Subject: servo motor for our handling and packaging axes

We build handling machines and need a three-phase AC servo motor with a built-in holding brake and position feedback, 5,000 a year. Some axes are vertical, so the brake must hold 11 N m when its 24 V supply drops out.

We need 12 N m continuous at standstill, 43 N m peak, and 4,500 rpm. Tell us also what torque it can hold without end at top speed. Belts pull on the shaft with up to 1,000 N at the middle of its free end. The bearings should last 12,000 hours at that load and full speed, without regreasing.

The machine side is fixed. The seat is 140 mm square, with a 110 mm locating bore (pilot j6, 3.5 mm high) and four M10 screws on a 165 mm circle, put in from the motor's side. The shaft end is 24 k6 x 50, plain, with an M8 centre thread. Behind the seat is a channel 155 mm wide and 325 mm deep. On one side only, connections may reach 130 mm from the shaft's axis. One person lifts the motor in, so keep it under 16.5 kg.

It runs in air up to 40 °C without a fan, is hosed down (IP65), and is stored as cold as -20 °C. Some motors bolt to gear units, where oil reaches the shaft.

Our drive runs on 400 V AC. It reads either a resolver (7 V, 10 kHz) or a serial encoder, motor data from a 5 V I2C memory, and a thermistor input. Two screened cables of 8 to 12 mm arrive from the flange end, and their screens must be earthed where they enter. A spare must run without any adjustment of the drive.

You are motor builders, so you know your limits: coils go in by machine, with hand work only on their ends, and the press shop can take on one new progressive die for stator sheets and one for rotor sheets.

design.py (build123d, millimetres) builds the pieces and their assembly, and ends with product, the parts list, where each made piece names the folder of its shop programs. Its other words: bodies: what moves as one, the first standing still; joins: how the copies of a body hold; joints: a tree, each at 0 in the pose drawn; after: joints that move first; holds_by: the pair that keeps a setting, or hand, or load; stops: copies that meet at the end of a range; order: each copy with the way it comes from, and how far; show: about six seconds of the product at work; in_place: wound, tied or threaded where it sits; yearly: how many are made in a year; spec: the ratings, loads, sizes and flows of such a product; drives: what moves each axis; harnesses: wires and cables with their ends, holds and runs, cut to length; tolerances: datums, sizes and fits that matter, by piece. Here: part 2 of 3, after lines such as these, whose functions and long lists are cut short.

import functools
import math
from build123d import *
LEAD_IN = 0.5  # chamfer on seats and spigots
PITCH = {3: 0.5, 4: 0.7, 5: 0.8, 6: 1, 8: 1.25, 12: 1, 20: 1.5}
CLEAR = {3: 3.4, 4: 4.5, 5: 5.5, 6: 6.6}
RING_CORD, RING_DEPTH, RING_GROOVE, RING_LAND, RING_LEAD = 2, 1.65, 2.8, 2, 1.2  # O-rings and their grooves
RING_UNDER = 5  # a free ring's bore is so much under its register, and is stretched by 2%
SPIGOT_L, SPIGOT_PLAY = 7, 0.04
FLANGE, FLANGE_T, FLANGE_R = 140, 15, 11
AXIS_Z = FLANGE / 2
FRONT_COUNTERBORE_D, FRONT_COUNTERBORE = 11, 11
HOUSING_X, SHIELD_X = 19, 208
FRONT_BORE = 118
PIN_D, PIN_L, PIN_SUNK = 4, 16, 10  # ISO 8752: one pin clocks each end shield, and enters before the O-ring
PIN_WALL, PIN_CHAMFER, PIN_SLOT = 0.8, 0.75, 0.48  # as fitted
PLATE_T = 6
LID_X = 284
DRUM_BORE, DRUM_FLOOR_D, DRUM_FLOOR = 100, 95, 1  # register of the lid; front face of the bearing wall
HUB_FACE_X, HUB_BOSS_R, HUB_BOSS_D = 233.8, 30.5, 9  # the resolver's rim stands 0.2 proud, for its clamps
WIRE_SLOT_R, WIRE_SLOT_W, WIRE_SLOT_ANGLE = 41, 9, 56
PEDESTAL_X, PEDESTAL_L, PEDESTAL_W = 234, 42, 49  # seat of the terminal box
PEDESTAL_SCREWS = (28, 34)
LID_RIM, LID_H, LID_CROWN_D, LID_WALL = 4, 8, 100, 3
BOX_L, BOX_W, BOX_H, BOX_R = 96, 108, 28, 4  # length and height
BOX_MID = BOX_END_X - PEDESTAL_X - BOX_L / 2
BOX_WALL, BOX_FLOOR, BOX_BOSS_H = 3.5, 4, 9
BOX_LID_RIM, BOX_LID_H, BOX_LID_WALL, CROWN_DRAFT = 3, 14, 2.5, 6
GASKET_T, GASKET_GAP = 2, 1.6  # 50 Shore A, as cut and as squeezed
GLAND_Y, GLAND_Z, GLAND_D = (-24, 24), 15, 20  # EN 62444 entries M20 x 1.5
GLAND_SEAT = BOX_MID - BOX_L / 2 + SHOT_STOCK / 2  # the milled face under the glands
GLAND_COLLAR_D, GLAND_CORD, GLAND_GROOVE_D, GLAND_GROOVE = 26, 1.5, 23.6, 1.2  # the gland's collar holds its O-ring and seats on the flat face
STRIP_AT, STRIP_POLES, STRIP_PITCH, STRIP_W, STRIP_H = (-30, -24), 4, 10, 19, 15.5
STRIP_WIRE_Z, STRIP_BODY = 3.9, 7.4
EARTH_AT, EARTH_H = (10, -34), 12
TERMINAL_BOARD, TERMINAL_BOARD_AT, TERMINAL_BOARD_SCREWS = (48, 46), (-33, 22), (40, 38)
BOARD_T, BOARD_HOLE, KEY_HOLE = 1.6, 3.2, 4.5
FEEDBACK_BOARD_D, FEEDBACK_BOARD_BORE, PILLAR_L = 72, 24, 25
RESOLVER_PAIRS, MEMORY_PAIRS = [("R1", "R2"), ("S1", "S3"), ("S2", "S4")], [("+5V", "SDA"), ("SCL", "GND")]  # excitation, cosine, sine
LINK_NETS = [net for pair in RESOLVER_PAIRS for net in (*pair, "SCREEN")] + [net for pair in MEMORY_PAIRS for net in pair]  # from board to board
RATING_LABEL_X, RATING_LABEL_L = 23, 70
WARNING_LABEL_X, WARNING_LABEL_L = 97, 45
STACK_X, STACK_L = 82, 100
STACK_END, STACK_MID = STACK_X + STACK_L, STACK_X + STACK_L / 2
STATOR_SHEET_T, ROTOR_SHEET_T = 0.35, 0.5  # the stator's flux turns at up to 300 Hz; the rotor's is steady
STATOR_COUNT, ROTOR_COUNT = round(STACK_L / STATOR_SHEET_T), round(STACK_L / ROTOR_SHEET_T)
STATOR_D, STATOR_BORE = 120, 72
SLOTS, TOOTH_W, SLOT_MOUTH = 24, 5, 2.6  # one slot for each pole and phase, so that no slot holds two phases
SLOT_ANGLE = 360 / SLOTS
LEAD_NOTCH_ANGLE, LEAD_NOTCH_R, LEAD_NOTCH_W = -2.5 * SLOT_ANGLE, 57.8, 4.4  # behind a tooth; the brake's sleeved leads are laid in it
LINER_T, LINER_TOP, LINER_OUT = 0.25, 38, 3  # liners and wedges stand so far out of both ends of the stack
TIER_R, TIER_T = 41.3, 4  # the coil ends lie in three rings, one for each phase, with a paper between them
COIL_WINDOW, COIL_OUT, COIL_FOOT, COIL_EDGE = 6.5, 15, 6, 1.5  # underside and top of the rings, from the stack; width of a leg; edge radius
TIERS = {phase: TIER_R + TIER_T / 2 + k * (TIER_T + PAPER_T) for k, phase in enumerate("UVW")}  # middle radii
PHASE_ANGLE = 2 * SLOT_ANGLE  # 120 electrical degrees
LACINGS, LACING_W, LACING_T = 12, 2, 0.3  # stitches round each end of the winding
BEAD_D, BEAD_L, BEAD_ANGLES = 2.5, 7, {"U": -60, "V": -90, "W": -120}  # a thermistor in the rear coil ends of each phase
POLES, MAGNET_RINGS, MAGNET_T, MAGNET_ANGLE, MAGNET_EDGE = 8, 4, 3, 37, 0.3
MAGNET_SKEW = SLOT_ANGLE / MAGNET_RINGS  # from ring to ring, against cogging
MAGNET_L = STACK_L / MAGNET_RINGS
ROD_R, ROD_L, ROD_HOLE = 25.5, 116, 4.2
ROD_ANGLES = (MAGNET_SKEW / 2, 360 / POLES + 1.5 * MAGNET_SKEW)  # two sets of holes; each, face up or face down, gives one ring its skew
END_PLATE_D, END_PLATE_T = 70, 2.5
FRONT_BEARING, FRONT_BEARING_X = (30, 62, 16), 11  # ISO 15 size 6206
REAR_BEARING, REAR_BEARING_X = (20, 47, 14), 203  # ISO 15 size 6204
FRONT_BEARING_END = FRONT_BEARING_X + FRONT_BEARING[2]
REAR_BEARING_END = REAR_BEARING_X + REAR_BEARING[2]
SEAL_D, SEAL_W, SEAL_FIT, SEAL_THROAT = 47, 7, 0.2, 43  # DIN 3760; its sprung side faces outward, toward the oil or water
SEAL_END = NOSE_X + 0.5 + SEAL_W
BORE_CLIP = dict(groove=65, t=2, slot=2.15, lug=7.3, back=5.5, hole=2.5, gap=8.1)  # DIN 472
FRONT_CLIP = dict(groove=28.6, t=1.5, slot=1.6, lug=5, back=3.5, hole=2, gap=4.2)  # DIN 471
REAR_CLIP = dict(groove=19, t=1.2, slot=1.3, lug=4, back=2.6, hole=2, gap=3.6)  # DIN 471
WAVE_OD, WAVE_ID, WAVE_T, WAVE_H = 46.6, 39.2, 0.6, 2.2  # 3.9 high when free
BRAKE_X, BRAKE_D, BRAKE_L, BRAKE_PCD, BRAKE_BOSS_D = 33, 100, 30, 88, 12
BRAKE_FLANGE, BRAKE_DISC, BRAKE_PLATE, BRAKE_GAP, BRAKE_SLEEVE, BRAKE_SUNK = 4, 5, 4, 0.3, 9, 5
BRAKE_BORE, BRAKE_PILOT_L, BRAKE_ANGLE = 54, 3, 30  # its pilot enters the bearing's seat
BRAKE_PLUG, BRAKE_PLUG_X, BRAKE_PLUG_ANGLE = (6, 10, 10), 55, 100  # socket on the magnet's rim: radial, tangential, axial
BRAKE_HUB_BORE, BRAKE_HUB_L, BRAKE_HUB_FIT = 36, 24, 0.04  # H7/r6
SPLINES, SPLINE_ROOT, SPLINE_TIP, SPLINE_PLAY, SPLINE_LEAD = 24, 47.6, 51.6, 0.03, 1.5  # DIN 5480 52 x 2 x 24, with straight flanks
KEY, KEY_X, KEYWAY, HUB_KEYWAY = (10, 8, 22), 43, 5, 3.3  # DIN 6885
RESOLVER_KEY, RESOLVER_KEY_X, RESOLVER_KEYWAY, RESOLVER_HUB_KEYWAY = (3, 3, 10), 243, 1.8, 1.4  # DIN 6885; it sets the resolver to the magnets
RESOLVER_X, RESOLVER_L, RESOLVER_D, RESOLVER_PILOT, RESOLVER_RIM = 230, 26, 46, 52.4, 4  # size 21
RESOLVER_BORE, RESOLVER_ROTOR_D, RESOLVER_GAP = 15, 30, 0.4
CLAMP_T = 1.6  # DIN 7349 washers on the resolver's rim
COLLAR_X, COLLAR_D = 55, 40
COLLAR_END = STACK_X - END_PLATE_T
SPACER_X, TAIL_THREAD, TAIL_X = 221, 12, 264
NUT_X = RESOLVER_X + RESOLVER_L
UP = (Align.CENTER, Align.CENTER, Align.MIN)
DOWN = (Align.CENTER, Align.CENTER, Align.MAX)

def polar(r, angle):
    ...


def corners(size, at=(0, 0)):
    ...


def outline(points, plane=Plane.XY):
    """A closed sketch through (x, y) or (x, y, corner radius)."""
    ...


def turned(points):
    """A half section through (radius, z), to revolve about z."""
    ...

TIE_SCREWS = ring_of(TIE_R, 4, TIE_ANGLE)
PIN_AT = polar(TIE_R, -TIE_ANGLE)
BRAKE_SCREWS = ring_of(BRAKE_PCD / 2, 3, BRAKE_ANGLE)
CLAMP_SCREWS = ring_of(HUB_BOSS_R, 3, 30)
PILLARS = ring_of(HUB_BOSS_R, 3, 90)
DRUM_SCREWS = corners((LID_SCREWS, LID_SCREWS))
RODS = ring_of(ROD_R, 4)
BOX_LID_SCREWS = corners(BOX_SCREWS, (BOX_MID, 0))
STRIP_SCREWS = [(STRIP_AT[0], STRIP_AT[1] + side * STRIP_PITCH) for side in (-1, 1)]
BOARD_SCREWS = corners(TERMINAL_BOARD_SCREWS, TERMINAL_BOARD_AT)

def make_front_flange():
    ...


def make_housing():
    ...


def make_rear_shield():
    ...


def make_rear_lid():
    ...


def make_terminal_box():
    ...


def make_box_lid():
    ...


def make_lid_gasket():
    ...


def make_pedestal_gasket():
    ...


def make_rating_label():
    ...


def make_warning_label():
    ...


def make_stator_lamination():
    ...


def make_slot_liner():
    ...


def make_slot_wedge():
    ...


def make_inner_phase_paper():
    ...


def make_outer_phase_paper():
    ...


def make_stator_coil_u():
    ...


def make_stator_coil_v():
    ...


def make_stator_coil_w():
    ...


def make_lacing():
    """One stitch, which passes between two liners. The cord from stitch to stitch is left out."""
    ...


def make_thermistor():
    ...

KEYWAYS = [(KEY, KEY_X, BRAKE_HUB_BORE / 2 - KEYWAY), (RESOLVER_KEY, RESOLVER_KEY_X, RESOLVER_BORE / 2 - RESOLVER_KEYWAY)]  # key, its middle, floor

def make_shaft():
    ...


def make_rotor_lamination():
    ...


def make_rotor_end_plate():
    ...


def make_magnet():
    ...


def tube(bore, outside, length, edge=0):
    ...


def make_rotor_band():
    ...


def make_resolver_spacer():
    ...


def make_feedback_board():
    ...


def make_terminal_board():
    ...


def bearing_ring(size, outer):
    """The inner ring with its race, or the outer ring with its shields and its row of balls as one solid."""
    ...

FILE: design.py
def make_brake_body():
    coil = BRAKE_FLANGE + BRAKE_DISC + BRAKE_PLATE + BRAKE_GAP
    with BuildPart() as body:
        Cylinder(BRAKE_D / 2, BRAKE_FLANGE, align=UP)  # friction flange
        with Locations((0, 0, coil)):  # magnet, with its coil and springs inside
            Cylinder(BRAKE_D / 2, BRAKE_L - coil, align=UP)
        with Locations(*BRAKE_SCREWS):
            Cylinder(BRAKE_SLEEVE / 2, coil + 1, align=UP)
        Cylinder((FRONT_BEARING[1] - SPIGOT_PLAY) / 2, BRAKE_PILOT_L, align=DOWN)
        chamfer(body.edges().group_by(Axis.Z)[0], LEAD_IN)
        with Locations(Rot(Z=BRAKE_PLUG_ANGLE) * Pos(BRAKE_D / 2 + BRAKE_PLUG[0], 0, BRAKE_PLUG_X - BRAKE_X)):  # the coil's socket
            Box(BRAKE_PLUG[0] + 2, *BRAKE_PLUG[1:], align=(Align.MAX, Align.MIN, Align.CENTER))
        Hole(BRAKE_BORE / 2)
        with Locations(*[(x, y, BRAKE_L) for x, y in BRAKE_SCREWS]):
            CounterBoreHole(CLEAR[5] / 2, 4.75, BRAKE_SUNK)
    return body.part


def make_brake_armature():
    with BuildPart() as plate:
        with BuildSketch():
            Circle(BRAKE_D / 2)
            Circle(BRAKE_BORE / 2, mode=Mode.SUBTRACT)
            with Locations(*BRAKE_SCREWS):  # it slides on the sleeves
                Circle(BRAKE_SLEEVE / 2 + 0.05, mode=Mode.SUBTRACT)
        extrude(amount=BRAKE_PLATE)
    return plate.part


def splines(play=0):
    step = 360 / SPLINES
    root, tip, wider = SPLINE_ROOT / 2 + play, SPLINE_TIP / 2 + play, math.degrees(play / SPLINE_ROOT)
    tooth = [(root, -0.42 * step - wider), (tip, -0.14 * step - wider), (tip, 0.14 * step + wider), (root, 0.42 * step + wider)]
    return outline([polar(r, k * step + angle) for k in range(SPLINES) for r, angle in tooth])


def make_brake_hub():
    with BuildPart() as hub:
        Cylinder(SPLINE_TIP / 2 + 0.1, BRAKE_HUB_L, align=UP)
        chamfer(hub.edges().group_by(Axis.Z)[0], SPLINE_LEAD)
        extrude(splines(), BRAKE_HUB_L, mode=Mode.INTERSECT)
        with Locations((0, 0, BRAKE_HUB_L)):
            CounterSinkHole(BRAKE_HUB_BORE / 2, BRAKE_HUB_BORE / 2 + LEAD_IN, BRAKE_HUB_L, 90)
        Box(BRAKE_HUB_BORE / 2 + HUB_KEYWAY, KEY[0], BRAKE_HUB_L, align=(Align.MIN, Align.CENTER, Align.MIN), mode=Mode.SUBTRACT)
    return hub.part


def make_brake_disc():
    """It floats on the hub's splines, and comes free of both faces when the armature lifts."""
    with BuildPart() as disc:
        Cylinder((BRAKE_PCD - BRAKE_SLEEVE) / 2 - 1, BRAKE_DISC, align=UP)
        extrude(splines(SPLINE_PLAY), BRAKE_DISC, mode=Mode.SUBTRACT)
    return disc.part


def make_resolver_stator():
    bore, pilot = RESOLVER_ROTOR_D / 2 + RESOLVER_GAP, RESOLVER_PILOT / 2 - 0.02
    with BuildPart() as stator:
        revolve(turned([(bore, 0), (pilot - LEAD_IN, 0), (pilot, LEAD_IN), (pilot, RESOLVER_RIM), (RESOLVER_D / 2, RESOLVER_RIM), (RESOLVER_D / 2, RESOLVER_L, 1), (bore, RESOLVER_L)]), Axis.Z)
    return stator.part


def make_resolver_rotor():
    with BuildPart() as rotor:
        add(tube(RESOLVER_BORE, RESOLVER_ROTOR_D, RESOLVER_L, 0.3))
        Box(RESOLVER_BORE / 2 + RESOLVER_HUB_KEYWAY, RESOLVER_KEY[0], RESOLVER_L, align=(Align.MIN, Align.CENTER, Align.MIN), mode=Mode.SUBTRACT)
    return rotor.part


def make_shaft_seal():
    r, h, w = FRONT_BEARING[0] / 2, (SEAL_D + SEAL_FIT - FRONT_BEARING[0]) / 2, SEAL_W
    ring = [(0.93, 0), (1, 0.1), (1, 0.9), (0.93, 1), (0.76, 1), (0.72, 0.95), (0.72, 0.28)]
    lip = [(0.3, 0.28), (0.25, 0.42), (0.3, 0.56), (0.3, 0.76), (0.36, 0.8), (0.36, 0.88), (0.3, 0.95), (0.23, 0.95), (0, 0.72), (0.205, 0.28), (0.22, 0)]
    with BuildPart() as seal:
        revolve(turned([(r + a * h, b * w) for a, b in ring] + [(r + a * w, b * w) for a, b in lip]), Axis.Z)
        with Locations((0, 0, 0.66 * w)):  # garter spring
            Torus(r + 0.34 * w, 0.07 * w)
    return seal.part


def shaft_circlip(groove, t, slot, lug, back, hole, gap):
    inner, across = groove / 2, gap / 2 + hole
    with BuildPart() as ring:
        with BuildSketch():
            with Locations((0, 0.2 * back)):
                Circle(inner + 0.8 * back)
            with Locations((-across, -0.6 * inner), (across, -0.6 * inner)):
                Rectangle(2 * hole, inner + lug, align=(Align.CENTER, Align.MAX))
            Circle(inner + lug, mode=Mode.INTERSECT)
            Circle(inner, mode=Mode.SUBTRACT)
            Rectangle(gap, inner + 2 * lug, align=(Align.CENTER, Align.MAX), mode=Mode.SUBTRACT)
            with Locations(*[(side * across, -math.sqrt((inner + lug - hole) ** 2 - across**2)) for side in (-1, 1)]):
                Circle(hole / 2, mode=Mode.SUBTRACT)
        extrude(amount=t)
    return ring.part


def bore_circlip(groove, t, slot, lug, back, hole, gap):
    outer = groove / 2
    reach, across = outer - lug + hole, gap / 2 + hole
    turn = math.asin(across / reach)
    with BuildPart() as ring:
        with BuildSketch():
            Circle(outer + back)
            with Locations((0, -0.2 * back)):
                Circle(outer - 0.8 * back, mode=Mode.SUBTRACT)
            with Locations(Rot(Z=math.degrees(turn)) * Pos(-gap / 4, -outer)):
                Rectangle(2 * hole + gap / 2, 2 * lug)
            mirror(about=Plane.YZ)
            Circle(outer, mode=Mode.INTERSECT)
            Rectangle(gap, 2 * outer, align=(Align.CENTER, Align.MAX), mode=Mode.SUBTRACT)
            with Locations(*[(side * across, -reach * math.cos(turn)) for side in (-1, 1)]):
                Circle(hole / 2, mode=Mode.SUBTRACT)
        extrude(amount=t)
    return ring.part


def make_wave_washer():
    wave = (WAVE_H - WAVE_T) / 2
    rims = [Edge.make_spline([(*polar(d / 2, a), wave + polar(wave, 3 * a)[0]) for a in range(0, 360, 10)], periodic=True) for d in (WAVE_ID, WAVE_OD)]
    with BuildPart() as washer:
        extrude(Face.make_surface_from_curves(*rims), amount=WAVE_T, dir=(0, 0, 1))
    return washer.part


def parallel_key(width, height, length):
    with BuildPart() as key:
        with BuildSketch():
            SlotOverall(length, width)
        extrude(amount=height)
        chamfer(key.edges().filter_by(Axis.Z, reverse=True), width / 20)
    return key.part


def make_clocking_pin():
    with BuildPart() as pin:
        with Locations((0, 0, -PIN_L / 2)):
            Cylinder(PIN_D / 2, PIN_L)
            chamfer(pin.edges().filter_by(GeomType.CIRCLE), PIN_CHAMFER, 0.5 * PIN_WALL)
            Cylinder(PIN_D / 2 - PIN_WALL, PIN_L, mode=Mode.SUBTRACT)
        with Locations((0, -PIN_D / 2, -PIN_L / 2)):
            Box(PIN_SLOT, PIN_D, PIN_L, mode=Mode.SUBTRACT)
    return pin.part


def o_ring(inside, cord):
    with BuildPart() as ring:
        Torus((inside + cord) / 2, cord / 2)
    return ring.part


def spigot_ring(bore):
    """As stretched into its groove, where it presses on floor and register alike; the cord is still round."""
    return o_ring(bore - RING_DEPTH - RING_CORD, RING_CORD)


STRIP_POLES_X = [(k - (STRIP_POLES - 1) / 2) * STRIP_PITCH for k in range(STRIP_POLES)]
STRIP_WAYS = [Location((x, 0, STRIP_WIRE_Z), (90, 0, 0)) for x in STRIP_POLES_X]
STRIP_TUBE, STRIP_TUBE_L, STRIP_BORE, STRIP_HEAD, STRIP_HEAD_Z = 5.4, 15, 3.5, 4.8, 11.9
STRIP_TIP = STRIP_WIRE_Z + STRIP_BORE / 2


def strip_clamps(z):
    return [(x, side * 4.8, z) for x in STRIP_POLES_X for side in (-1, 1)]


def make_terminal_strip_housing():
    with BuildPart() as housing:
        Box(STRIP_POLES * STRIP_PITCH - 3, 5.6, 2.5, align=UP)
        with GridLocations(STRIP_PITCH, 1, STRIP_POLES, 1):
            Box(STRIP_PITCH - 1, STRIP_W, STRIP_BODY, align=UP)
        with Locations(*strip_clamps(0)):
            Cylinder(STRIP_HEAD / 2 + 1.05, STRIP_H, align=UP)
        with GridLocations(STRIP_PITCH, 1, STRIP_POLES - 1, 1):
            Hole(BOARD_HOLE / 2)
        with Locations(*STRIP_WAYS):
            Hole(STRIP_TUBE / 2 + 0.03)
        for r, z in ((2, STRIP_WIRE_Z), (STRIP_HEAD / 2 + 0.25, STRIP_WIRE_Z + STRIP_TUBE / 2)):
            with Locations(*strip_clamps(z)):
                Cylinder(r, STRIP_H, align=UP, mode=Mode.SUBTRACT)
    return housing.part


def make_terminal_strip_tubes():
    with BuildPart() as tubes:
        with Locations(*STRIP_WAYS):
            Cylinder(STRIP_TUBE / 2, STRIP_TUBE_L)
            Hole(STRIP_BORE / 2)
        with Locations(*strip_clamps(STRIP_WIRE_Z)):
            Cylinder(1.53, STRIP_H, align=UP, mode=Mode.SUBTRACT)
    return tubes.part


def make_terminal_strip_screws():
    with BuildPart() as screws:
        with Locations(*strip_clamps(STRIP_HEAD_Z)):
            Cylinder(1.5, STRIP_HEAD_Z - STRIP_TIP, align=DOWN)
            Cylinder(STRIP_HEAD / 2, 2.1, align=UP)
        with Locations(*strip_clamps(STRIP_HEAD_Z + 2.1)):
            Box(STRIP_HEAD + 1, 0.8, 1.8, mode=Mode.SUBTRACT)
    return screws.part


def hexagon(across, height, bore=0):
    corner = 0.58 * across
    with BuildPart() as nut:
        revolve(turned([(bore / 2, 0), (across / 2 - 0.1, 0), (corner, 0.06 * across), (corner, height - 0.06 * across), (across / 2 - 0.1, height), (bore / 2, height)]), Axis.Z)
        with BuildSketch():
            RegularPolygon(across / 2, 6, major_radius=False)
        extrude(amount=height, mode=Mode.INTERSECT)
    return nut.part


GLAND_AF, GLAND_H, GLAND_THREAD, GLAND_BORE = 24, 24, 7, 13


def make_cable_gland():
    """Body, contact spring for the cable's screen, rubber seal and dome nut as one solid."""
    with BuildPart() as gland:
        revolve(turned([(0, -GLAND_THREAD), (GLAND_D / 2 - 0.7, -GLAND_THREAD), (GLAND_D / 2, 0.7 - GLAND_THREAD), (GLAND_D / 2, 8), (GLAND_AF / 2 - 0.5, 8), (GLAND_AF / 2 - 0.5, GLAND_H, 4), (0, GLAND_H)]), Axis.Z)
        add(hexagon(GLAND_AF, 5.8))
        Cylinder(GLAND_COLLAR_D / 2, GLAND_GROOVE + 1, align=UP)
        add(tube(GLAND_D, GLAND_GROOVE_D, GLAND_GROOVE), mode=Mode.SUBTRACT)
        with Locations((0, 0, 6.8)):  # dome nut
            add(hexagon(GLAND_AF, 8.5))
        Hole(GLAND_BORE / 2)
    return gland.part


def make_gland_stopper():
    with BuildPart() as stopper:
        Cylinder(GLAND_BORE / 2 + 1, 1.5, align=UP)
        Cylinder(GLAND_BORE / 2 + 0.04, 16, align=DOWN)  # squeezed by the gland's seal
        chamfer(stopper.edges().group_by(Axis.Z)[0], 1)
    return stopper.part


LOCK_WASHER_T, LUG_SHEET, LUG_REACH, LUG_BARREL = 0.5, 0.8, 12, 3.9


def make_earth_lock_washer():
    with BuildPart() as washer:  # DIN 6797 A, pressed flat
        with BuildSketch():
            Circle(4)
            Circle(2.15, mode=Mode.SUBTRACT)
            with PolarLocations(4, 8):
                Rectangle(2, 1.2, mode=Mode.SUBTRACT)
        extrude(amount=LOCK_WASHER_T)
    return washer.part


def make_earth_lug():
    with BuildPart() as lug:  # DIN 46234
        with BuildSketch():
            Circle(4)
            Rectangle(LUG_REACH - 4, 3, align=(Align.MAX, Align.CENTER))
            Circle(2.15, mode=Mode.SUBTRACT)
        extrude(amount=LUG_SHEET)
        with BuildSketch(Plane.YZ.offset(-LUG_REACH)):
            with Locations((0, LUG_BARREL / 2 - 0.1)):
                Circle(LUG_BARREL / 2)
                Circle(LUG_BARREL / 2 - LUG_SHEET, mode=Mode.SUBTRACT)
        extrude(amount=5)
    return lug.part


def make_board_pillar():
    with BuildPart() as pillar:
        add(hexagon(5.5, PILLAR_L), rotation=(0, 0, 30))
        revolve(turned([(0, 0), (1.2, 0), (1.2, -0.75), (1.5, -0.75), (1.5, -5.7), (1.2, -6), (0, -6)]), Axis.Z)  # stud with its undercut
        with Locations((0, 0, PILLAR_L)):
            Cylinder(1.5, 6, align=DOWN, mode=Mode.SUBTRACT)
    return pillar.part


def cap_screw(d, length):
    head, key = {3: (5.5, 2.5), 4: (7, 3), 5: (8.5, 4), 6: (10, 5)}[d]  # ISO 4762
    with BuildPart() as screw:
        Cylinder(head / 2, d, align=UP)
        Cylinder(d / 2, length, align=DOWN)
        chamfer(screw.edges().group_by(Axis.Z)[0] + screw.edges().group_by(Axis.Z)[-1], d / 10)
        with BuildSketch(Plane.XY.offset(d)):
            RegularPolygon(key / 2, 6, major_radius=False)
        extrude(amount=-0.55 * d, mode=Mode.SUBTRACT)
    return screw.part


def make_rear_screw():
    head, height, length, key = 10.5, 3.3, 20, 4  # ISO 7380 M6
    with BuildPart() as screw:
        with BuildSketch(Plane.XZ):
            with BuildLine():
                side = Polyline((head / 2, 0.5), (head / 2, 0), (3, 0), (3, 0.6 - length), (2.4, -length), (0, -length), (0, height), (2.4, height))
                RadiusArc(side @ 1, side @ 0, 6)
            make_face()
        revolve(axis=Axis.Z)
        with BuildSketch(Plane.XY.offset(height)):
            RegularPolygon(key / 2, 6, major_radius=False)
        extrude(amount=-2.1, mode=Mode.SUBTRACT)
    return screw.part


def make_lid_screw():
    head, length, key = 8.96, 12, 2.5  # ISO 10642 M4
    with BuildPart() as screw:
        revolve(turned([(0, 0), (head / 2, 0), (2, 2 - head / 2), (2, 0.4 - length), (1.6, -length), (0, -length)]), Axis.Z)
        with BuildSketch():
            RegularPolygon(key / 2, 6, major_radius=False)
        extrude(amount=-1.5, mode=Mode.SUBTRACT)
    return screw.part


# ---------------------------------------------------------------- places
BOX_Y = FLANGE / 2 + GASKET_GAP
BOARD_X = HUB_FACE_X + PILLAR_L
COIL_END = STACK_END + COIL_OUT
RING_AT = RING_LAND + RING_GROOVE / 2
SQUEEZE = (GASKET_T - GASKET_GAP) / 2
FLIP = Rot(180, 0, 0)


def on_axis(x, at=(0, 0), turn=0):
    return Plane((x, at[0], AXIS_Z + at[1]), x_dir=(0, 1, 0), z_dir=(1, 0, 0)).location * Rot(Z=turn)


def in_box(at=(0, 0), z=0):
    return Plane((PEDESTAL_X + at[0], BOX_Y + z, AXIS_Z - at[1]), x_dir=(1, 0, 0), z_dir=(0, 1, 0)).location


RING_SEATS = [Rot(Z=-ROD_ANGLES[1]), Rot(Z=-ROD_ANGLES[0]), *[Pos(0, 0, ROTOR_SHEET_T) * Rot(Z=angle) * FLIP for angle in ROD_ANGLES]]  # of each ring's laminations on the rods


def magnet_places(first):
    return [on_axis(STACK_X + ring * MAGNET_L, turn=pole * 360 / POLES + (ring - (MAGNET_RINGS - 1) / 2) * MAGNET_SKEW) for pole in range(first, POLES, 2) for ring in range(MAGNET_RINGS)]


def both_ends(turn=0):
    """The two faces of the stack, front and rear, with z away from it."""
    return [on_axis(STACK_X, turn=turn) * FLIP, on_axis(STACK_END, turn=turn)]


def key_place(key, x, floor):
    return on_axis(x, (floor, 0)) * Rot(Y=90)


def gland_place(y, out=0):
    return in_box((GLAND_SEAT - out, y), GLAND_Z) * Rot(Y=-90) * Rot(Z=30)


if __name__ == "__main__":
    stator_sheet, rotor_sheet, end_plate, magnet = make_stator_lamination(), make_rotor_lamination(), make_rotor_end_plate(), make_magnet()
    liner, wedge, inner_paper, outer_paper = make_slot_liner(), make_slot_wedge(), make_inner_phase_paper(), make_outer_phase_paper()
    lacing, bead, pin, rear_screw = make_lacing(), make_thermistor(), make_clocking_pin(), make_rear_screw()
    gland, gland_ring, stopper, pillar = make_cable_gland(), o_ring(GLAND_D, GLAND_CORD), make_gland_stopper(), make_board_pillar()
    m6, m5, m4, m3 = cap_screw(6, 20), cap_screw(5, 35), cap_screw(4, 12), cap_screw(3, 6)
    lid_screw, clamp_screw, strip_screw, clamp_washer = make_lid_screw(), cap_screw(4, 8), cap_screw(3, 12), tube(4.3, 12, CLAMP_T)
    rod, rod_nut = Part() + Cylinder(2, ROD_L, align=DOWN), hexagon(7, 3.2, 4)
    assembly = Compound(children=[
        on_axis(0) * make_front_flange(),  # Front flange-1
        on_axis(HOUSING_X) * make_housing(),  # Housing-1
        on_axis(SHIELD_X) * make_rear_shield(),  # Rear shield-1
        on_axis(LID_X) * make_rear_lid(),  # Rear lid-1
        *[on_axis(x, PIN_AT) * pin for x in (HOUSING_X + PIN_SUNK, SHIELD_X - PIN_SUNK + PIN_L)],  # Clocking pin
        *[on_axis(FRONT_COUNTERBORE, at) * FLIP * m6 for at in TIE_SCREWS],  # Shield screw, thread lock
        *[on_axis(SHIELD_X + PLATE_T, at) * rear_screw for at in TIE_SCREWS],  # Rear screw, thread lock
        *[on_axis(LID_X + LID_RIM, at) * lid_screw for at in DRUM_SCREWS],  # Lid screw, thread lock
        on_axis(HOUSING_X + RING_AT) * spigot_ring(FRONT_BORE),  # Front O-ring-1
        on_axis(SHIELD_X - RING_AT) * spigot_ring(STATOR_D),  # Rear O-ring-1
        on_axis(LID_X - RING_AT) * spigot_ring(DRUM_BORE),  # Lid O-ring-1
        Pos(RATING_LABEL_X + RATING_LABEL_L / 2, 0, FLANGE) * make_rating_label(),  # Rating label-1
        Pos(WARNING_LABEL_X + WARNING_LABEL_L / 2, 0, FLANGE) * make_warning_label(),  # Warning label-1
        *[on_axis(STACK_X + k * STATOR_SHEET_T) * stator_sheet for k in range(STATOR_COUNT)],  # Stator lamination
        *[on_axis(STACK_X - LINER_OUT, turn=k * SLOT_ANGLE) * liner for k in range(SLOTS)],  # Slot liner
        *[on_axis(STACK_X - LINER_OUT, turn=k * SLOT_ANGLE) * wedge for k in range(SLOTS)],  # Slot wedge
        on_axis(STACK_MID) * make_stator_coil_u(),  # Stator coil U-1
        on_axis(STACK_MID, turn=PHASE_ANGLE) * make_stator_coil_v(),  # Stator coil V-1
        on_axis(STACK_MID, turn=2 * PHASE_ANGLE) * make_stator_coil_w(),  # Stator coil W-1
        *[end * Pos(0, 0, LINER_OUT) * inner_paper for end in both_ends()],  # Inner phase paper
        *[end * Pos(0, 0, LINER_OUT) * outer_paper for end in both_ends()],  # Outer phase paper
        *[end * lacing for k in range(LACINGS) for end in both_ends(SLOT_ANGLE / 2 + k * 360 / LACINGS)],  # Lacing
        *[on_axis(COIL_END, polar(TIERS[phase], angle)) * bead for phase, angle in BEAD_ANGLES.items()],  # Thermistor
        on_axis(0) * make_shaft(),  # Shaft-1
        *[on_axis(STACK_X + k * ROTOR_SHEET_T) * RING_SEATS[k * MAGNET_RINGS // ROTOR_COUNT] * rotor_sheet for k in range(ROTOR_COUNT)],  # Rotor lamination
        *[on_axis(x) * end_plate for x in (COLLAR_END, STACK_END)],  # Rotor end plate
        *[on_axis(STACK_X + (STACK_L + ROD_L) / 2, at) * rod for at in RODS],  # Tie rod
        *[on_axis(COLLAR_END, at) * FLIP * rod_nut for at in RODS],  # Tie rod nut, thread lock
        *[on_axis(STACK_END + END_PLATE_T, at) * rod_nut for at in RODS],  # Tie rod nut, thread lock
        *[place * magnet for place in magnet_places(0)],  # North magnet
        *[place * magnet for place in magnet_places(1)],  # South magnet
        on_axis(STACK_X) * make_rotor_band(),  # Rotor band-1
        on_axis(SEAL_END) * FLIP * make_shaft_seal(),  # Shaft seal-1
        on_axis(FRONT_BEARING_X) * bearing_ring(FRONT_BEARING, False),  # Front bearing inner ring-1
        on_axis(FRONT_BEARING_X) * bearing_ring(FRONT_BEARING, True),  # Front bearing outer ring-1
        on_axis(FRONT_BEARING_X - FRONT_CLIP["t"]) * shaft_circlip(**FRONT_CLIP),  # Front circlip-1
        on_axis(FRONT_BEARING_END) * bore_circlip(**BORE_CLIP),  # Bore circlip-1
        on_axis(REAR_BEARING_X) * bearing_ring(REAR_BEARING, False),  # Rear bearing inner ring-1
        on_axis(REAR_BEARING_X) * bearing_ring(REAR_BEARING, True),  # Rear bearing outer ring-1
        on_axis(REAR_BEARING_END) * shaft_circlip(**REAR_CLIP),  # Rear circlip-1
        on_axis(REAR_BEARING_END) * make_wave_washer(),  # Wave washer-1
        on_axis(BRAKE_X) * make_brake_body(),  # Brake body-1
        on_axis(BRAKE_X + BRAKE_FLANGE + BRAKE_DISC) * make_brake_armature(),  # Brake armature-1
        on_axis(BRAKE_X + BRAKE_FLANGE) * make_brake_disc(),  # Brake disc-1
        on_axis(COLLAR_X - BRAKE_HUB_L) * make_brake_hub(),  # Brake hub-1
        key_place(*KEYWAYS[0]) * parallel_key(*KEY),  # Brake key-1
        key_place(*KEYWAYS[1]) * parallel_key(*RESOLVER_KEY),  # Resolver key-1
        *[on_axis(BRAKE_X + BRAKE_L - BRAKE_SUNK, at) * m5 for at in BRAKE_SCREWS],  # Brake screw, thread lock
        on_axis(SPACER_X) * make_resolver_spacer(),  # Resolver spacer-1
        on_axis(RESOLVER_X) * make_resolver_stator(),  # Resolver stator-1
        on_axis(RESOLVER_X) * make_resolver_rotor(),  # Resolver rotor-1
        on_axis(NUT_X) * hexagon(18, 6, TAIL_THREAD),  # Resolver nut, thread lock-1
        *[on_axis(RESOLVER_X + RESOLVER_RIM, at) * clamp_washer for at in CLAMP_SCREWS],  # Clamp washer
        *[on_axis(RESOLVER_X + RESOLVER_RIM + CLAMP_T, at) * clamp_screw for at in CLAMP_SCREWS],  # Clamp screw, thread lock
        *[on_axis(HUB_FACE_X, at) * pillar for at in PILLARS],  # Board pillar, thread lock
        on_axis(BOARD_X) * make_feedback_board(),  # Feedback board-1
        *[on_axis(BOARD_X + BOARD_T, at) * m3 for at in PILLARS],  # Board screw, thread lock
        in_box(z=-GASKET_GAP - SQUEEZE) * make_pedestal_gasket(),  # Pedestal gasket-1
        in_box() * make_terminal_box(),  # Terminal box-1
        *[in_box(at, BOX_FLOOR) * m4 for at in corners(PEDESTAL_SCREWS)],  # Pedestal screw, thread lock
        in_box(STRIP_AT, BOX_BOSS_H) * Rot(Z=90) * make_terminal_strip_housing(),  # Terminal strip housing-1
        in_box(STRIP_AT, BOX_BOSS_H) * Rot(Z=90) * make_terminal_strip_tubes(),  # Terminal strip tubes-1
        in_box(STRIP_AT, BOX_BOSS_H) * Rot(Z=90) * make_terminal_strip_screws(),  # Terminal strip screws-1
        *[in_box(at, BOX_BOSS_H + STRIP_BODY) * strip_screw for at in STRIP_SCREWS],  # Strip screw, thread lock
        in_box(EARTH_AT, EARTH_H) * make_earth_lock_washer(),  # Earth lock washer-1
        in_box(EARTH_AT, EARTH_H + LOCK_WASHER_T) * make_earth_lug(),  # Earth lug-1
        in_box(EARTH_AT, EARTH_H + LOCK_WASHER_T + LUG_SHEET) * clamp_screw,  # Earth screw-1
        in_box(TERMINAL_BOARD_AT, BOX_BOSS_H) * make_terminal_board(),  # Terminal board-1
        *[in_box(at, BOX_BOSS_H + BOARD_T) * m3 for at in BOARD_SCREWS],  # Board screw, thread lock
        *[gland_place(y, GLAND_GROOVE / 2) * gland_ring for y in GLAND_Y],  # Gland O-ring
        *[gland_place(y) * gland for y in GLAND_Y],  # Cable gland
        *[gland_place(y, GLAND_H) * stopper for y in GLAND_Y],  # Gland stopper
        in_box((BOX_MID, 0), BOX_H + GASKET_GAP - GASKET_T) * make_lid_gasket(),  # Lid gasket-1
        in_box((BOX_MID, 0), BOX_H + GASKET_GAP) * make_box_lid(),  # Box lid-1
        *[in_box(at, BOX_H + GASKET_GAP + BOX_LID_RIM) * m4 for at in BOX_LID_SCREWS],  # Box screw
    ])


# ---------------------------------------------------------------- product
def copies(name, last, first=1):
    return [f"{name}-{k}" for k in range(first, last + 1)]


def put(names, way, travel):
    return {"put": [names] if isinstance(names, str) else names, "from": way, "travel": travel}


def radial(angle):
    return [0, *polar(1, angle)]


def made(folder, material, finish, **more):
    return {"folder": folder, "material": material, "finish": finish, **more}


def bought(name, material, finish, grams, **more):
    return {"bought": name, "material": material, "finish": finish, "grams": grams, **more}


def thread(male, d, start, end, at=(0, 0)):
    return {"male": male, "d": d, "pitch": PITCH[d], "from": [*at, start], "to": [*at, end]}


def fit(d, z, size, **more):
    return {"at": [d / 2, 0, z], "size": size, **more}


def level(r, z, place):
    return {"at": [r, 0, z], "place": place}


def ring_groove(bore, z):
    return fit(bore - 2 * RING_DEPTH, z, "h9")


def drawing(datums, *features):
    return {"general": "ISO 2768-mK", "datums": datums, "features": list(features)}


FRONT, REAR, NEAR, FAR, TOP = [-1, 0, 0], [1, 0, 0], [0, -1, 0], [0, 1, 0], [0, 0, 1]
BLACK = "#26292a paint"
BRAKE = "spring-applied brake 11 N m, 24 V, 18 W, 100 x 30, flange with pilot 62, Micro-Fit socket, 6000 rpm"  # a flat motor brake built to order: assumed sizes
RESOLVER = "frameless resolver size 21, two poles, 7 V 10 kHz, bore 15 with keyway"  # its length is assumed
STRIP = "terminal strip, 4 poles, 4 mm2, 450 V, 32 A"
BEARING_6206 = "deep groove ball bearing 6206-2Z, 30 x 62 x 16"
STATOR_SHEETS, ROTOR_SHEETS = copies("Stator lamination", STATOR_COUNT), copies("Rotor lamination", ROTOR_COUNT)
LINERS, WEDGES, STITCHES = copies("Slot liner", SLOTS), copies("Slot wedge", SLOTS), copies("Lacing", 2 * LACINGS)
COILS, BEADS = {phase: f"Stator coil {phase}-1" for phase in TIERS}, dict(zip(TIERS, copies("Thermistor", 3)))
SLOT_PHASES = "UWV" * POLES
INSULATION = "#e8e0c8 plastic"
MAGNET_ROWS = [copies(("North magnet", "South magnet")[pole % 2], (pole // 2 + 1) * MAGNET_RINGS, pole // 2 * MAGNET_RINGS + 1) for pole in range(POLES)]


def spot(x, r, angle):
    y, z = polar(r, angle)
    return [x, y, AXIS_Z + z]


def box_spot(at, z):
    return [PEDESTAL_X + at[0], BOX_Y + z, AXIS_Z - at[1]]


def pole_y(pole):
    return STRIP_AT[1] + (STRIP_POLES / 2 + 0.5 - pole) * STRIP_PITCH


def strip_end(pole):
    return {"on": "Terminal strip tubes-1", "by": "ferrule", "at": box_spot((STRIP_AT[0] + STRIP_TUBE_L / 2, pole_y(pole)), BOX_BOSS_H + STRIP_WIRE_Z), "out": REAR}


def coil_lead(phase, angle):
    return {"on": COILS[phase], "by": "lead", "at": spot(COIL_END, TIERS[phase], angle), "out": REAR}


def over_bead(phase, side, x=COIL_END + 5):
    return spot(x, TIERS[phase], BEAD_ANGLES[phase] + 0.9 * side)


def bead_lead(phase, side):
    return {"on": BEADS[phase], "by": "lead", "at": over_bead(phase, side, COIL_END), "out": REAR}


def wedges_of(phase):
    return [name for name, owner in zip(WEDGES, SLOT_PHASES) if owner == phase]


def pair(nets, first_pin, start, end):
    """A twisted pair from that pin on; a third net is the drain wire of its screen."""
    kind, d = ("2x0.08 screened twisted pair, PTFE 600 V", 2.2) if len(nets) == 3 else ("2x0.08 twisted pair, PTFE 600 V", 1.6)
    return {"kind": kind, "d": d, "from": start, "to": end, "cores": [[net, str(pin), str(pin), SIGNAL_COLOURS[net], 0.05] for pin, net in enumerate(nets, first_pin)]}


def pillar_tie(pillar, bundle, way):
    return {"tie": f"Board pillar, thread lock-{pillar}", "at": spot(BOARD_X - 2 * bundle, HUB_BOSS_R + 3.4 + bundle / 2, 90 + 120 * (pillar - 1)), "along": way}


# Supply, all from the external drive, which also holds the fuses and the stop circuit. Its two cables take the stoppers' place in the glands,
# which earth their outer screens all round; their cores end in screw terminals, so that no plug has to pass a gland:
#   3 x 400 V, 12 A, 44 A peak: terminal strip 1 to 3 -> phase leads -> eight coils in series in each phase -> star point; strip 4 -> earth screw
#   24 V, 0.75 A: terminal board J5.1 and J5.2 -> J3 -> brake's socket; without it the springs close the brake
#   thermistor input: terminal board J5.3 and J5.4 -> J4 -> three PTC beads in series, one in each phase
#   7 V 10 kHz, 50 mA, and the sine and cosine returns: terminal board J2.1 to J2.6 -> J1 -> three screened pairs -> feedback board J2 -> J1 -> resolver
#   inner screens: terminal board J2.7 and J1, earthed by a screw of that board
#   5 V, 5 mA and I2C: terminal board J2.8 to J2.11 -> J1 -> two pairs -> feedback board J2 -> memory
LEAD_TRACK = COIL_END + 6  # wires that run round behind the lacing
PHASES = {"U": (0, 0, "brown"), "V": (18, 12, "black"), "W": (45, 28, "grey")}  # angles at which the lead leaves its coils and passes the shield
STAR_ANGLE, BEAD_WIRE = 150, "AWG26 PTFE 600 V blue"
DRUM_READY, BOX_READY = "Board screw, thread lock-1", "Board screw, thread lock-4"  # the steps after which the two boards take their plugs
SIGNAL_COLOURS = {"R1": "white", "R2": "brown", "S1": "red", "S3": "black", "S2": "yellow", "S4": "blue", "SCREEN": "grey", "+5V": "orange", "SDA": "pink", "SCL": "violet", "GND": "green"}

SLEEVE_R = LEAD_NOTCH_R - 0.6  # the brake's leads lie on the floor of their notch
HARNESSES = [
    *[{"name": f"Phase {net}", "after": STITCHES[-1], "ends": {"coil": coil_lead(net, start), "strip": {**strip_end(k + 1), "after": BOX_READY}},
       "runs": [{"via": ["coil", 0, spot(SHIELD_X, WIRE_SLOT_R, passing), spot(SHIELD_X + 7, WIRE_SLOT_R, passing), box_spot((-4, -3 - 5 * k), -25), box_spot((2, -4 - 4 * k), -10),
                         box_spot((2, -4 - 4 * k), 4), box_spot((-4, pole_y(k + 1) + 2 * k), 13), "strip"], "dressed": True}],
       "wires": [[net, "coil.1", "strip.1", f"1.5 mm2 PTFE 600 V {colour}", 12]]} for k, (net, (start, passing, colour)) in enumerate(PHASES.items())],
    {"name": "Star point", "after": STITCHES[-1],
     "ends": {**{phase: coil_lead(phase, STAR_ANGLE) for phase in PHASES}, "star": {"by": "splice", "at": spot(LEAD_TRACK, TIERS["V"], STAR_ANGLE + 55), "along": radial(STAR_ANGLE + 145)}},
     "holds": {"tie": {"by": "tape", "on": COILS["V"], "at": spot(LEAD_TRACK - 1, TIERS["V"], STAR_ANGLE + 30), "along": radial(STAR_ANGLE + 120)}},
     "runs": [*[{"via": [phase, 0, spot(LEAD_TRACK + 1, TIERS[phase], STAR_ANGLE + 10), "tie"], "dressed": True} for phase in PHASES], ["tie", 22, "star"]],
     "wires": [["N", f"{phase}.1", "star.1", "1.5 mm2 PTFE 600 V white", 12] for phase in PHASES]},
    {"name": "Earth", "after": "Earth lug-1",
     "ends": {"strip": strip_end(4),
              "stud": {"on": "Terminal box-1", "drawn": "Earth lug-1", "by": "ring M4", "out": FRONT, "row": FAR,
                       "at": box_spot((EARTH_AT[0] - LUG_REACH, EARTH_AT[1]), EARTH_H + LOCK_WASHER_T + LUG_BARREL / 2)}},
     "runs": [["strip", 17, "stud"]], "wires": [["PE", "strip.1", "stud.1", "1.5 mm2 PTFE 600 V green-yellow"]]},
    # Laid in the stack's open notch and impregnated with it. The front end runs a third of a turn round the brake, which gives the reach to plug it in before the housing shuts.
    {"name": "Brake", "after": STITCHES[-1],
     "ends": {"coil": {"on": "Brake body-1", "by": "Micro-Fit 1x2", "at": spot(BRAKE_PLUG_X, (BRAKE_D + BRAKE_PLUG[0]) / 2, BRAKE_PLUG_ANGLE), "out": radial(BRAKE_PLUG_ANGLE - 90), "row": REAR},
              "board": {"board": "Terminal board-1", "ref": "J3", "after": BOX_READY}},
     "holds": {name: {"by": "tape", "on": COILS["W"], "at": spot(x, SLEEVE_R - 1, LEAD_NOTCH_ANGLE), "along": REAR} for name, x in (("front", STACK_X - 10), ("rear", STACK_END + 10))},
     "runs": [{"via": ["coil", 0, *[spot(BRAKE_PLUG_X - 2, SLEEVE_R - 2, LEAD_NOTCH_ANGLE + angle) for angle in (110, 85, 60, 35, 12)], "front", 0, *[spot(x, SLEEVE_R, LEAD_NOTCH_ANGLE) for x in (STACK_X, STACK_END)],
                       "rear", 0, spot(COIL_END + 6, 50, LEAD_NOTCH_ANGLE + 2), spot(SHIELD_X + 1, WIRE_SLOT_R + 1, -29), spot(SHIELD_X + 8, WIRE_SLOT_R, -28), box_spot((-8, 12), -30),
                       box_spot((-4, 8), -14), box_spot((-4, 8), 8), box_spot((-7, 10), 30), box_spot((-17, 12), 36), "board"], "dressed": True, "cover": "sleeve"}],
     "wires": [["BR+", "coil.1", "board.1", "AWG24 PTFE 600 V red", 0.75], ["BR-", "coil.2", "board.2", "AWG24 PTFE 600 V blue", 0.75]]},
    *[{"name": f"Thermistor link {a}{b}", "after": STITCHES[-1], "ends": {a: bead_lead(a, -1), b: bead_lead(b, 1)},
       "runs": [{"via": [a, 0, over_bead(a, -1), over_bead(b, 1), b], "dressed": True}], "wires": [[f"T{a}{b}", f"{a}.1", f"{b}.1", BEAD_WIRE, 0.01]]} for a, b in ("UV", "VW")],
    {"name": "Thermistor", "after": STITCHES[-1],
     "ends": {"U": bead_lead("U", 1), "W": bead_lead("W", -1), "board": {"board": "Terminal board-1", "ref": "J4", "after": BOX_READY}},
     "holds": {"pair": {"at": spot(LEAD_TRACK, TIER_R, BEAD_ANGLES["U"] + 18), "along": radial(BEAD_ANGLES["U"] + 108)}},
     "runs": [{"via": via, "dressed": True} for via in (
         ["W", 0, over_bead("W", -1, LEAD_TRACK + 1), *[spot(LEAD_TRACK, TIER_R - 1, BEAD_ANGLES[phase]) for phase in "VU"], "pair"], ["U", 0, over_bead("U", 1), "pair"],
         ["pair", 0, spot(SHIELD_X - 4, WIRE_SLOT_R - 2, -24), spot(SHIELD_X + 7, WIRE_SLOT_R - 1, -15), spot(SHIELD_X + 16, WIRE_SLOT_R - 2, -8), box_spot((-4, 2), -26), box_spot((-4, 2), -12),
          box_spot((-4, 2), 8), box_spot((-9, 3), 27), box_spot((-19, 4), 30), "board"])],
     "wires": [["T1", "U.1", "board.1", BEAD_WIRE, 0.01], ["T2", "W.1", "board.2", BEAD_WIRE, 0.01]]},
    {"name": "Resolver", "after": "Board pillar, thread lock-1",
     "ends": {"stator": {"on": "Resolver stator-1", "by": "lead", "at": spot(RESOLVER_X + 9, RESOLVER_D / 2, 60), "out": radial(60), "row": REAR, "pitch": 1},
              "board": {"board": "Feedback board-1", "ref": "J1", "after": DRUM_READY}},
     "holds": {"tie": pillar_tie(1, 3.4, REAR)},
     "runs": [["stator", 35, spot(RESOLVER_X + 8, 36, 75), "tie", 57, spot(BOARD_X + 4, 40, 88), spot(BOARD_X + 22, 32, 76), "board"]],
     "cables": [pair(nets, 1 + 2 * k, "stator", "board") for k, nets in enumerate(RESOLVER_PAIRS)]},
    {"name": "Feedback", "after": "Board pillar, thread lock-1",
     "ends": {"drum": {"board": "Feedback board-1", "ref": "J2", "after": DRUM_READY}, "box": {"board": "Terminal board-1", "ref": "J1", "after": BOX_READY}},
     "holds": {"tie": pillar_tie(3, 5.3, FRONT)},
     "runs": [["drum", 75, spot(BOARD_X + 26, 29, -20), spot(BOARD_X + 6, 41, -30), "tie", 135, box_spot((3, 10), -16), box_spot((3, 10), 6), box_spot((-4, 16), 33), box_spot((-16, 26), 36), "box"]],
     "cables": [pair(nets, 1 + LINK_NETS.index(nets[0]), "drum", "box") for nets in [(*two, "SCREEN") for two in RESOLVER_PAIRS] + MEMORY_PAIRS]},
]

product = {
    "name": "AC servo motor",
    "yearly": 5000,
    "pieces": {
        "Front flange": made("front_flange", "aluminium A356", BLACK),
        "Housing": made("housing", "aluminium 6063-T6", BLACK),
        "Rear shield": made("rear_shield", "aluminium A356", BLACK),
        "Rear lid": made("rear_lid", "aluminium A380", BLACK),
        "Terminal box": made("terminal_box", "aluminium A380", BLACK),
        "Box lid": made("box_lid", "aluminium A380", BLACK),
        "Lid gasket": made("lid_gasket", "rubber NBR", "black rubber"),  # self-adhesive on the lid's side
        "Pedestal gasket": made("pedestal_gasket", "rubber NBR", "black rubber"),
        "Rating label": made("rating_label", "PET", "white plastic"),
        "Warning label": made("warning_label", "PET", "white plastic"),
        "Stator lamination": made("stator_lamination", "electrical steel M270-35A", "steel"),
        "Slot liner": made("slot_liner", "PET", INSULATION, flexible=True),
        "Slot wedge": made("slot_wedge", "PET", INSULATION),
        "Inner phase paper": made("inner_phase_paper", "PET", INSULATION),
        "Outer phase paper": made("outer_phase_paper", "PET", INSULATION),
        "Shaft": made("shaft", "steel C45", "bright steel"),
        "Rotor lamination": made("rotor_lamination", "electrical steel M400-50A", "steel"),
        "Rotor end plate": made("rotor_end_plate", "stainless steel 304", "stainless steel"),
        "Resolver spacer": made("resolver_spacer", "stainless steel 303", "stainless steel"),
        "Feedback board": made("feedback_board", "FR4", "green"),
        "Terminal board": made("terminal_board", "FR4", "green"),
        # Only wire and resin are bought; the maker winds each phase, pulls it into its slots and impregnates it
        **{f"Stator coil {phase}": bought("enamelled copper wire 0.9 mm, grade 2, class H, 8 coils of 10 turns of 3 strands, with class F impregnating resin", "copper", "copper", grams)
           for phase, grams in zip(TIERS, (420, 430, 440))},
        "Lacing": bought("braided glass fibre lacing cord, 2 x 0.3, class F", "glass fibre", "white fabric", 0.1),
        "Thermistor": bought("bead of a PTC thermistor triplet 130 C, DIN 44082, with leads", "ceramic", "blue plastic", 0.2),
        "North magnet": bought("arc magnet NdFeB N35SH, R35.2 x R32.2 x 37 deg x 25, north outside", "neodymium", "nickel", 12.2),
        "South magnet": bought("arc magnet NdFeB N35SH, R35.2 x R32.2 x 37 deg x 25, south outside", "neodymium", "nickel", 12.2),
        "Rotor band": bought("glass fibre banding tape 0.15 mm with resin, two layers", "glass fibre", "#c9b26a plastic", 13),
        "Shaft seal": bought("rotary shaft seal 30 x 47 x 7, type A, FKM, stainless spring", "rubber FKM", "black rubber", 18),
        "Front bearing inner ring": bought(BEARING_6206, "bearing steel 100Cr6", "bright steel", 60),
        "Front bearing outer ring": bought(BEARING_6206, "bearing steel 100Cr6", "bright steel", 140),
        "Rear bearing inner ring": {"bought": "BEARING 6204"},
        "Rear bearing outer ring": {"bought": "BEARING 6204"},
        "Front circlip": bought("shaft circlip DIN 471 30 x 1.5, groove 28.6 x 1.6", "spring steel", "blackened spring steel", 3.2, flexible=True),
        "Rear circlip": bought("shaft circlip DIN 471 20 x 1.2, groove 19 x 1.3", "spring steel", "blackened spring steel", 1.3, flexible=True),
        "Bore circlip": bought("bore circlip DIN 472 62 x 2, groove 65 x 2.15", "spring steel", "blackened spring steel", 12, flexible=True),
        "Wave washer": bought("wave spring washer for bearing 6204, 46.6 x 39.2 x 0.6, 90 N", "spring steel", "bright steel", 2.3, flexible=True),
        "Brake body": bought(BRAKE, "mild steel S235", "zinc steel", 820),
        "Brake armature": bought(BRAKE, "mild steel S235", "nitrided grey steel", 168),
        "Brake disc": bought(BRAKE, "aluminium disc with linings", "black linings", 35),
        "Brake hub": bought("splined hub DIN 5480 52 x 2 x 24, bore 36 H7 with keyway, 24 long, from the brake's maker", "steel C45", "blackened steel", 165),
        "Brake key": bought("parallel key DIN6885 A 10 x 8 x 22, steel C45", "steel C45", "bright steel", 12),
        "Resolver key": bought("parallel key DIN6885 A 3 x 3 x 10, steel C45", "steel C45", "bright steel", 0.7),
        "Clocking pin": bought("slotted spring pin ISO 8752 4 x 16, heavy duty, 11.24 kN", "spring steel", "blackened spring steel", 0.933),
        "Resolver stator": bought(RESOLVER, "steel and copper", "steel", 140),
        "Resolver rotor": bought(RESOLVER, "steel and copper", "steel", 85),
        "Terminal strip housing": bought(STRIP, "pa6", "white plastic", 6),
        "Terminal strip tubes": bought(STRIP, "brass", "brass", 6.8, threads=[thread(False, 3, z, z + 0.625, (x, y)) for x, y, z in strip_clamps(STRIP_TIP)]),
        "Terminal strip screws": bought(STRIP, "zinc steel", "zinc steel", 2.6, threads=[thread(True, 3, z, STRIP_HEAD_Z, (x, y)) for x, y, z in strip_clamps(STRIP_TIP)]),
        "Cable gland": bought("brass EMC cable gland M20 x 1.5 with collar and screen spring, cable 7 to 13 mm, IP68", "brass", "nickel-plated", 47, threads=[thread(True, GLAND_D, 0, -GLAND_THREAD)]),
        "Gland stopper": bought("stopper 13 mm for cable gland M20", "PA6", "black plastic", 2),
        "Board pillar, thread lock": bought(f"male-female hexagon standoff M3 x {PILLAR_L} + 6, 5.5 across flats, brass", "brass", "brass", 5.5,
                               threads=[thread(True, 3, -0.75, -6), thread(False, 3, PILLAR_L, PILLAR_L - 6)]),
        "Clamp washer": bought("heavy washer DIN 7349 4.3, 12 x 1.6, 200 HV", "steel C45", "zinc steel", 1.2),
        "Front O-ring": {"bought": f"ORING {FRONT_BORE - RING_UNDER}x{RING_CORD}"},
        "Rear O-ring": {"bought": f"ORING {STATOR_D - RING_UNDER}x{RING_CORD}"},
        "Lid O-ring": {"bought": f"ORING {DRUM_BORE - RING_UNDER}x{RING_CORD}"},
        "Gland O-ring": {"bought": f"ORING {GLAND_D}x{GLAND_CORD}"},
        "Shield screw, thread lock": {"bought": "ISO4762 M6x20", "finish": "blackened steel"},
        "Rear screw, thread lock": {"bought": "ISO7380 M6x20", "finish": "blackened steel"},
        "Lid screw, thread lock": {"bought": "ISO10642 M4x12", "finish": "blackened steel"},
        "Box screw": {"bought": "ISO4762 M4x12", "finish": "blackened steel"},
        "Pedestal screw, thread lock": {"bought": "ISO4762 M4x12", "finish": "blackened steel"},
        "Brake screw, thread lock": {"bought": "ISO4762 M5x35"},
        "Clamp screw, thread lock": {"bought": "ISO4762 M4x8"},
        "Earth screw": {"bought": "ISO4762 M4x8"},
        "Earth lock washer": bought("toothed lock washer DIN 6797 A 4.3", "spring steel", "zinc steel", 0.1),
        "Earth lug": bought("crimp ring lug DIN 46234 4-2.5, for 1.5 to 2.5 mm2", "copper", "tin", 0.7),
        "Strip screw, thread lock": {"bought": "ISO4762 M3x12"},
        "Board screw, thread lock": {"bought": "ISO4762 M3x6"},
        "Tie rod": {"bought": f"ROD M4x{ROD_L}"},
        "Tie rod nut, thread lock": {"bought": "ISO4032 M4"},
        "Resolver nut, thread lock": {"bought": "ISO4035 M12x1"},
    },
    "bodies": {
        "frame": ["Housing-1"],
        "rotor": ["Shaft-1", *ROTOR_SHEETS, *copies("Rotor end plate", 2), *copies("Tie rod", 4), *copies("Tie rod nut, thread lock", 8), *sum(MAGNET_ROWS, []), "Rotor band-1",
                  "Front bearing inner ring-1", "Rear bearing inner ring-1", "Front circlip-1", "Rear circlip-1", "Brake disc-1", "Brake hub-1", "Brake key-1", "Resolver key-1",
                  "Resolver spacer-1", "Resolver rotor-1", "Resolver nut, thread lock-1"],
        "armature": ["Brake armature-1"],
    },
    "joins": [
        *[[a, b, "weld"] for a, b in zip(STATOR_SHEETS, STATOR_SHEETS[1:])],  # six laser seams along the stack
        *[[sheet, "Housing-1", "press"] for sheet in STATOR_SHEETS],  # not pressed: the heated housing is shrunk on
        *[[name, STATOR_SHEETS[STATOR_COUNT // 2], "glue"] for name in LINERS],  # impregnating resin bonds all that touches in the winding; one partner each is named
        *[[COILS[phase], name, "glue"] for names in (LINERS, WEDGES) for name, phase in zip(names, SLOT_PHASES)],
        *[[name, COILS["V"], "glue"] for name in copies("Inner phase paper", 2) + copies("Outer phase paper", 2)],
        *[[name, COILS["W"], "tie"] for name in STITCHES],
        *[[BEADS[phase], COILS[phase], "glue"] for phase in PHASES],
        *[[name, "Housing-1", "press"] for name in copies("Clocking pin", 2)],
        ["Brake hub-1", "Shaft-1", "press"],
        ["Lid gasket-1", "Box lid-1", "glue"],
        *[[sheet, "Shaft-1", "press"] for sheet in ROTOR_SHEETS],  # on the knurl
        # A magnet is glued to all the laminations under it, and the band to all magnets; the middle ones are named, and no glue line is drawn
        *[[name, ROTOR_SHEETS[(2 * ring + 1) * ROTOR_COUNT // (2 * MAGNET_RINGS)], "glue"] for row in MAGNET_ROWS for ring, name in enumerate(row)],
        *[["Rotor band-1", row[MAGNET_RINGS // 2], "glue"] for row in MAGNET_ROWS],
        ["Front bearing inner ring-1", "Shaft-1", "press"],
        ["Rear bearing inner ring-1", "Shaft-1", "press"],
        ["Shaft seal-1", "Front flange-1", "press"],
        ["Gland stopper-1", "Cable gland-1", "press"],  # the dome nut squeezes the gland's seal on each stopper
        ["Gland stopper-2", "Cable gland-2", "press"],
        ["Rating label-1", "Housing-1", "glue"],
        ["Warning label-1", "Housing-1", "glue"],
    ],
    "joints": [
        {"name": "shaft", "type": "hinge", "on": "frame", "moves": "rotor", "at": [0, 0, AXIS_Z], "axis": REAR, "after": {"brake": BRAKE_GAP}},
        {"name": "brake", "type": "slide", "on": "frame", "moves": "armature", "at": [BRAKE_X, 0, AXIS_Z], "axis": REAR, "range": [0, BRAKE_GAP],
         "holds_by": ["Brake body-1", "Brake armature-1"]},
    ],
    "stops": [{"joint": "brake", "at": 0, "between": ["Brake armature-1", "Brake disc-1"]}, {"joint": "brake", "at": BRAKE_GAP, "between": ["Brake armature-1", "Brake body-1"]}],
    # 80 turns a phase give 1.05 N m/A hot and 70 V at 1000 rpm cold. "rated" is the standstill torque, as on a servo's plate: 120 W in the copper.
    # With the brake's 18 W, and 135 W of iron loss and friction at 4500 rpm, a case rise of 60 K (230 W, flange mounted) allows
    # 12 N m without end up to 3400 rpm, falling to 9.5 N m at 4500. All coils drive all magnets; one of each is named
    "drives": [{"joint": "shaft", "by": [COILS["U"], "North magnet-3"], "rated": 12, "peak": 43, "speed": 4500 * 6, "brake": True}],
    "harnesses": HARNESSES,
    "order": [
        {"group": "stator", "steps": [
            {"put": STATOR_SHEETS[:1]},
            *[put(sheet, REAR, 5) for sheet in STATOR_SHEETS[1:]],
            put(LINERS, REAR, 120),
            # The inserter pulls in one whole phase and its wedges at a stroke; the ends are formed outward and papered before the next
            {"put": [COILS["W"]], "in_place": "wound"},
            put(wedges_of("W"), REAR, 130),
            put("Outer phase paper-1", FRONT, 20),
            put("Outer phase paper-2", REAR, 20),
            {"put": [COILS["V"]], "in_place": "wound"},
            put(wedges_of("V"), REAR, 130),
            put("Inner phase paper-1", FRONT, 20),
            put("Inner phase paper-2", REAR, 20),
            {"put": [COILS["U"]], "in_place": "wound"},
            put(wedges_of("U"), REAR, 130),
            put(list(BEADS.values()), REAR, 15),
            {"put": STITCHES, "in_place": "tied"}]},  # leads, the 1800 V test and impregnating follow
        # The shrinking mandrel keys in a slot's mouth and on the rear pin; only the leads need that angle, within 2 degrees
        {"group": "frame", "steps": [{"put": ["Housing-1"]}, put("Clocking pin-1", FRONT, 15), put("Clocking pin-2", REAR, 15), put("@stator", REAR, 150)]},
        {"group": "core", "steps": [
            {"put": ["Rotor end plate-1"]},
            *[put(sheet, REAR, 5) for sheet in ROTOR_SHEETS],
            put("Rotor end plate-2", REAR, 5),
            put(copies("Tie rod", 4), REAR, 130),
            put(copies("Tie rod nut, thread lock", 4), FRONT, 10),
            put(copies("Tie rod nut, thread lock", 8, 5), REAR, 10)]},
        {"group": "rotor", "steps": [
            {"put": ["Shaft-1"]},
            put("@core", REAR, 200),  # with a rod in line with the keyways
            *[put(name, radial(pole * 360 / POLES), 10) for pole, row in enumerate(MAGNET_ROWS) for name in row],
            {"put": ["Rotor band-1"], "in_place": "wound"},  # curing and balancing follow; the balancing holes are left out
            put("Brake key-1", FAR, 30),
            put("Brake hub-1", FRONT, 110),
            put(["Rear bearing inner ring-1", "Rear bearing outer ring-1"], REAR, 70),
            put("Rear circlip-1", REAR, 55)]},
        {"group": "shield", "steps": [{"put": ["Rear shield-1"]}, put("Rear O-ring-1", FRONT, 15), put("Wave washer-1", FRONT, 25)]},
        {"group": "lid", "steps": [{"put": ["Rear lid-1"]}, put("Lid O-ring-1", FRONT, 15)]},
        {"group": "box", "steps": [
            {"put": ["Terminal box-1"]},
            put(copies("Gland O-ring", 2), FRONT, 5),
            put(copies("Cable gland", 2), FRONT, 15),
            put(copies("Gland stopper", 2), FRONT, 20),
            put(["Terminal strip housing-1", "Terminal strip tubes-1", "Terminal strip screws-1"], FAR, 30),
            put(copies("Strip screw, thread lock", 2), FAR, 30)]},
        {"group": "box lid", "steps": [{"put": ["Box lid-1"]}, put("Lid gasket-1", NEAR, 10)]},  # stuck on between the four pads
        {"group": "flange", "steps": [
            {"put": ["Front flange-1"]},
            put(["Front bearing inner ring-1", "Front bearing outer ring-1"], REAR, 30),
            put("Bore circlip-1", REAR, 15),
            put("Front O-ring-1", REAR, 20)]},
        {"group": "drive end", "steps": [
            {"put": ["@rotor"]},
            put(["Brake body-1", "Brake armature-1", "Brake disc-1"], FRONT, 120),  # slid onto the splines in the open, with no force
            put("@flange", FRONT, 90),  # a sleeve presses the bearing's inner ring up to its shoulder
            put(copies("Brake screw, thread lock", 3), REAR, 45),
            put("Front circlip-1", FRONT, 70),
            put("Shaft seal-1", FRONT, 65)]},
        {"put": ["@frame"]},
        put("@drive end", FRONT, 255),  # between centres, against the magnets' pull; it halts 45 short while the brake is plugged in
        put(copies("Shield screw, thread lock", 4), FRONT, 40),
        put("@shield", REAR, 70),
        put(copies("Rear screw, thread lock", 4), REAR, 100),
        put("Resolver spacer-1", REAR, 70),
        {"put": ["Resolver key-1"], "path": [[0, 5, 0], [60, 0, 0]]},
        put(["Resolver stator-1", "Resolver rotor-1"], REAR, 60),
        put("Resolver nut, thread lock-1", REAR, 35),  # 8 N m, against the closed brake
        put(copies("Clamp washer", 3), REAR, 55),
        put(copies("Clamp screw, thread lock", 3), REAR, 65),
        put(copies("Board pillar, thread lock", 3), REAR, 60),
        put("Feedback board-1", REAR, 30),
        put(copies("Board screw, thread lock", 3), REAR, 30),
        put("Pedestal gasket-1", FAR, 10),
        put("@box", FAR, 30),
        put(copies("Pedestal screw, thread lock", 4), FAR, 40),
        put("Terminal board-1", FAR, 30),
        put(copies("Board screw, thread lock", 7, 4), FAR, 30),
        put("Earth lock washer-1", FAR, 25),
        put("Earth lug-1", FAR, 25),
        put("Earth screw-1", FAR, 30),
        put("@lid", REAR, 20),  # before it, direct current from U to V holds the rotor while the resolver is turned to zero and clamped
        put(copies("Lid screw, thread lock", 4), REAR, 20),
        put("@box lid", FAR, 20),
        put(copies("Box screw", 4), FAR, 25),
        put(["Rating label-1", "Warning label-1"], TOP, 10),
    ],
    "show": [{"move": {"brake": BRAKE_GAP}, "seconds": 0.4}, {"move": {"shaft": 90}, "seconds": 0.8}, {"move": {"shaft": -90}, "seconds": 1},
             {"move": {"shaft": 1080}, "seconds": 3.4}, {"move": {"brake": 0}, "seconds": 0.4}],
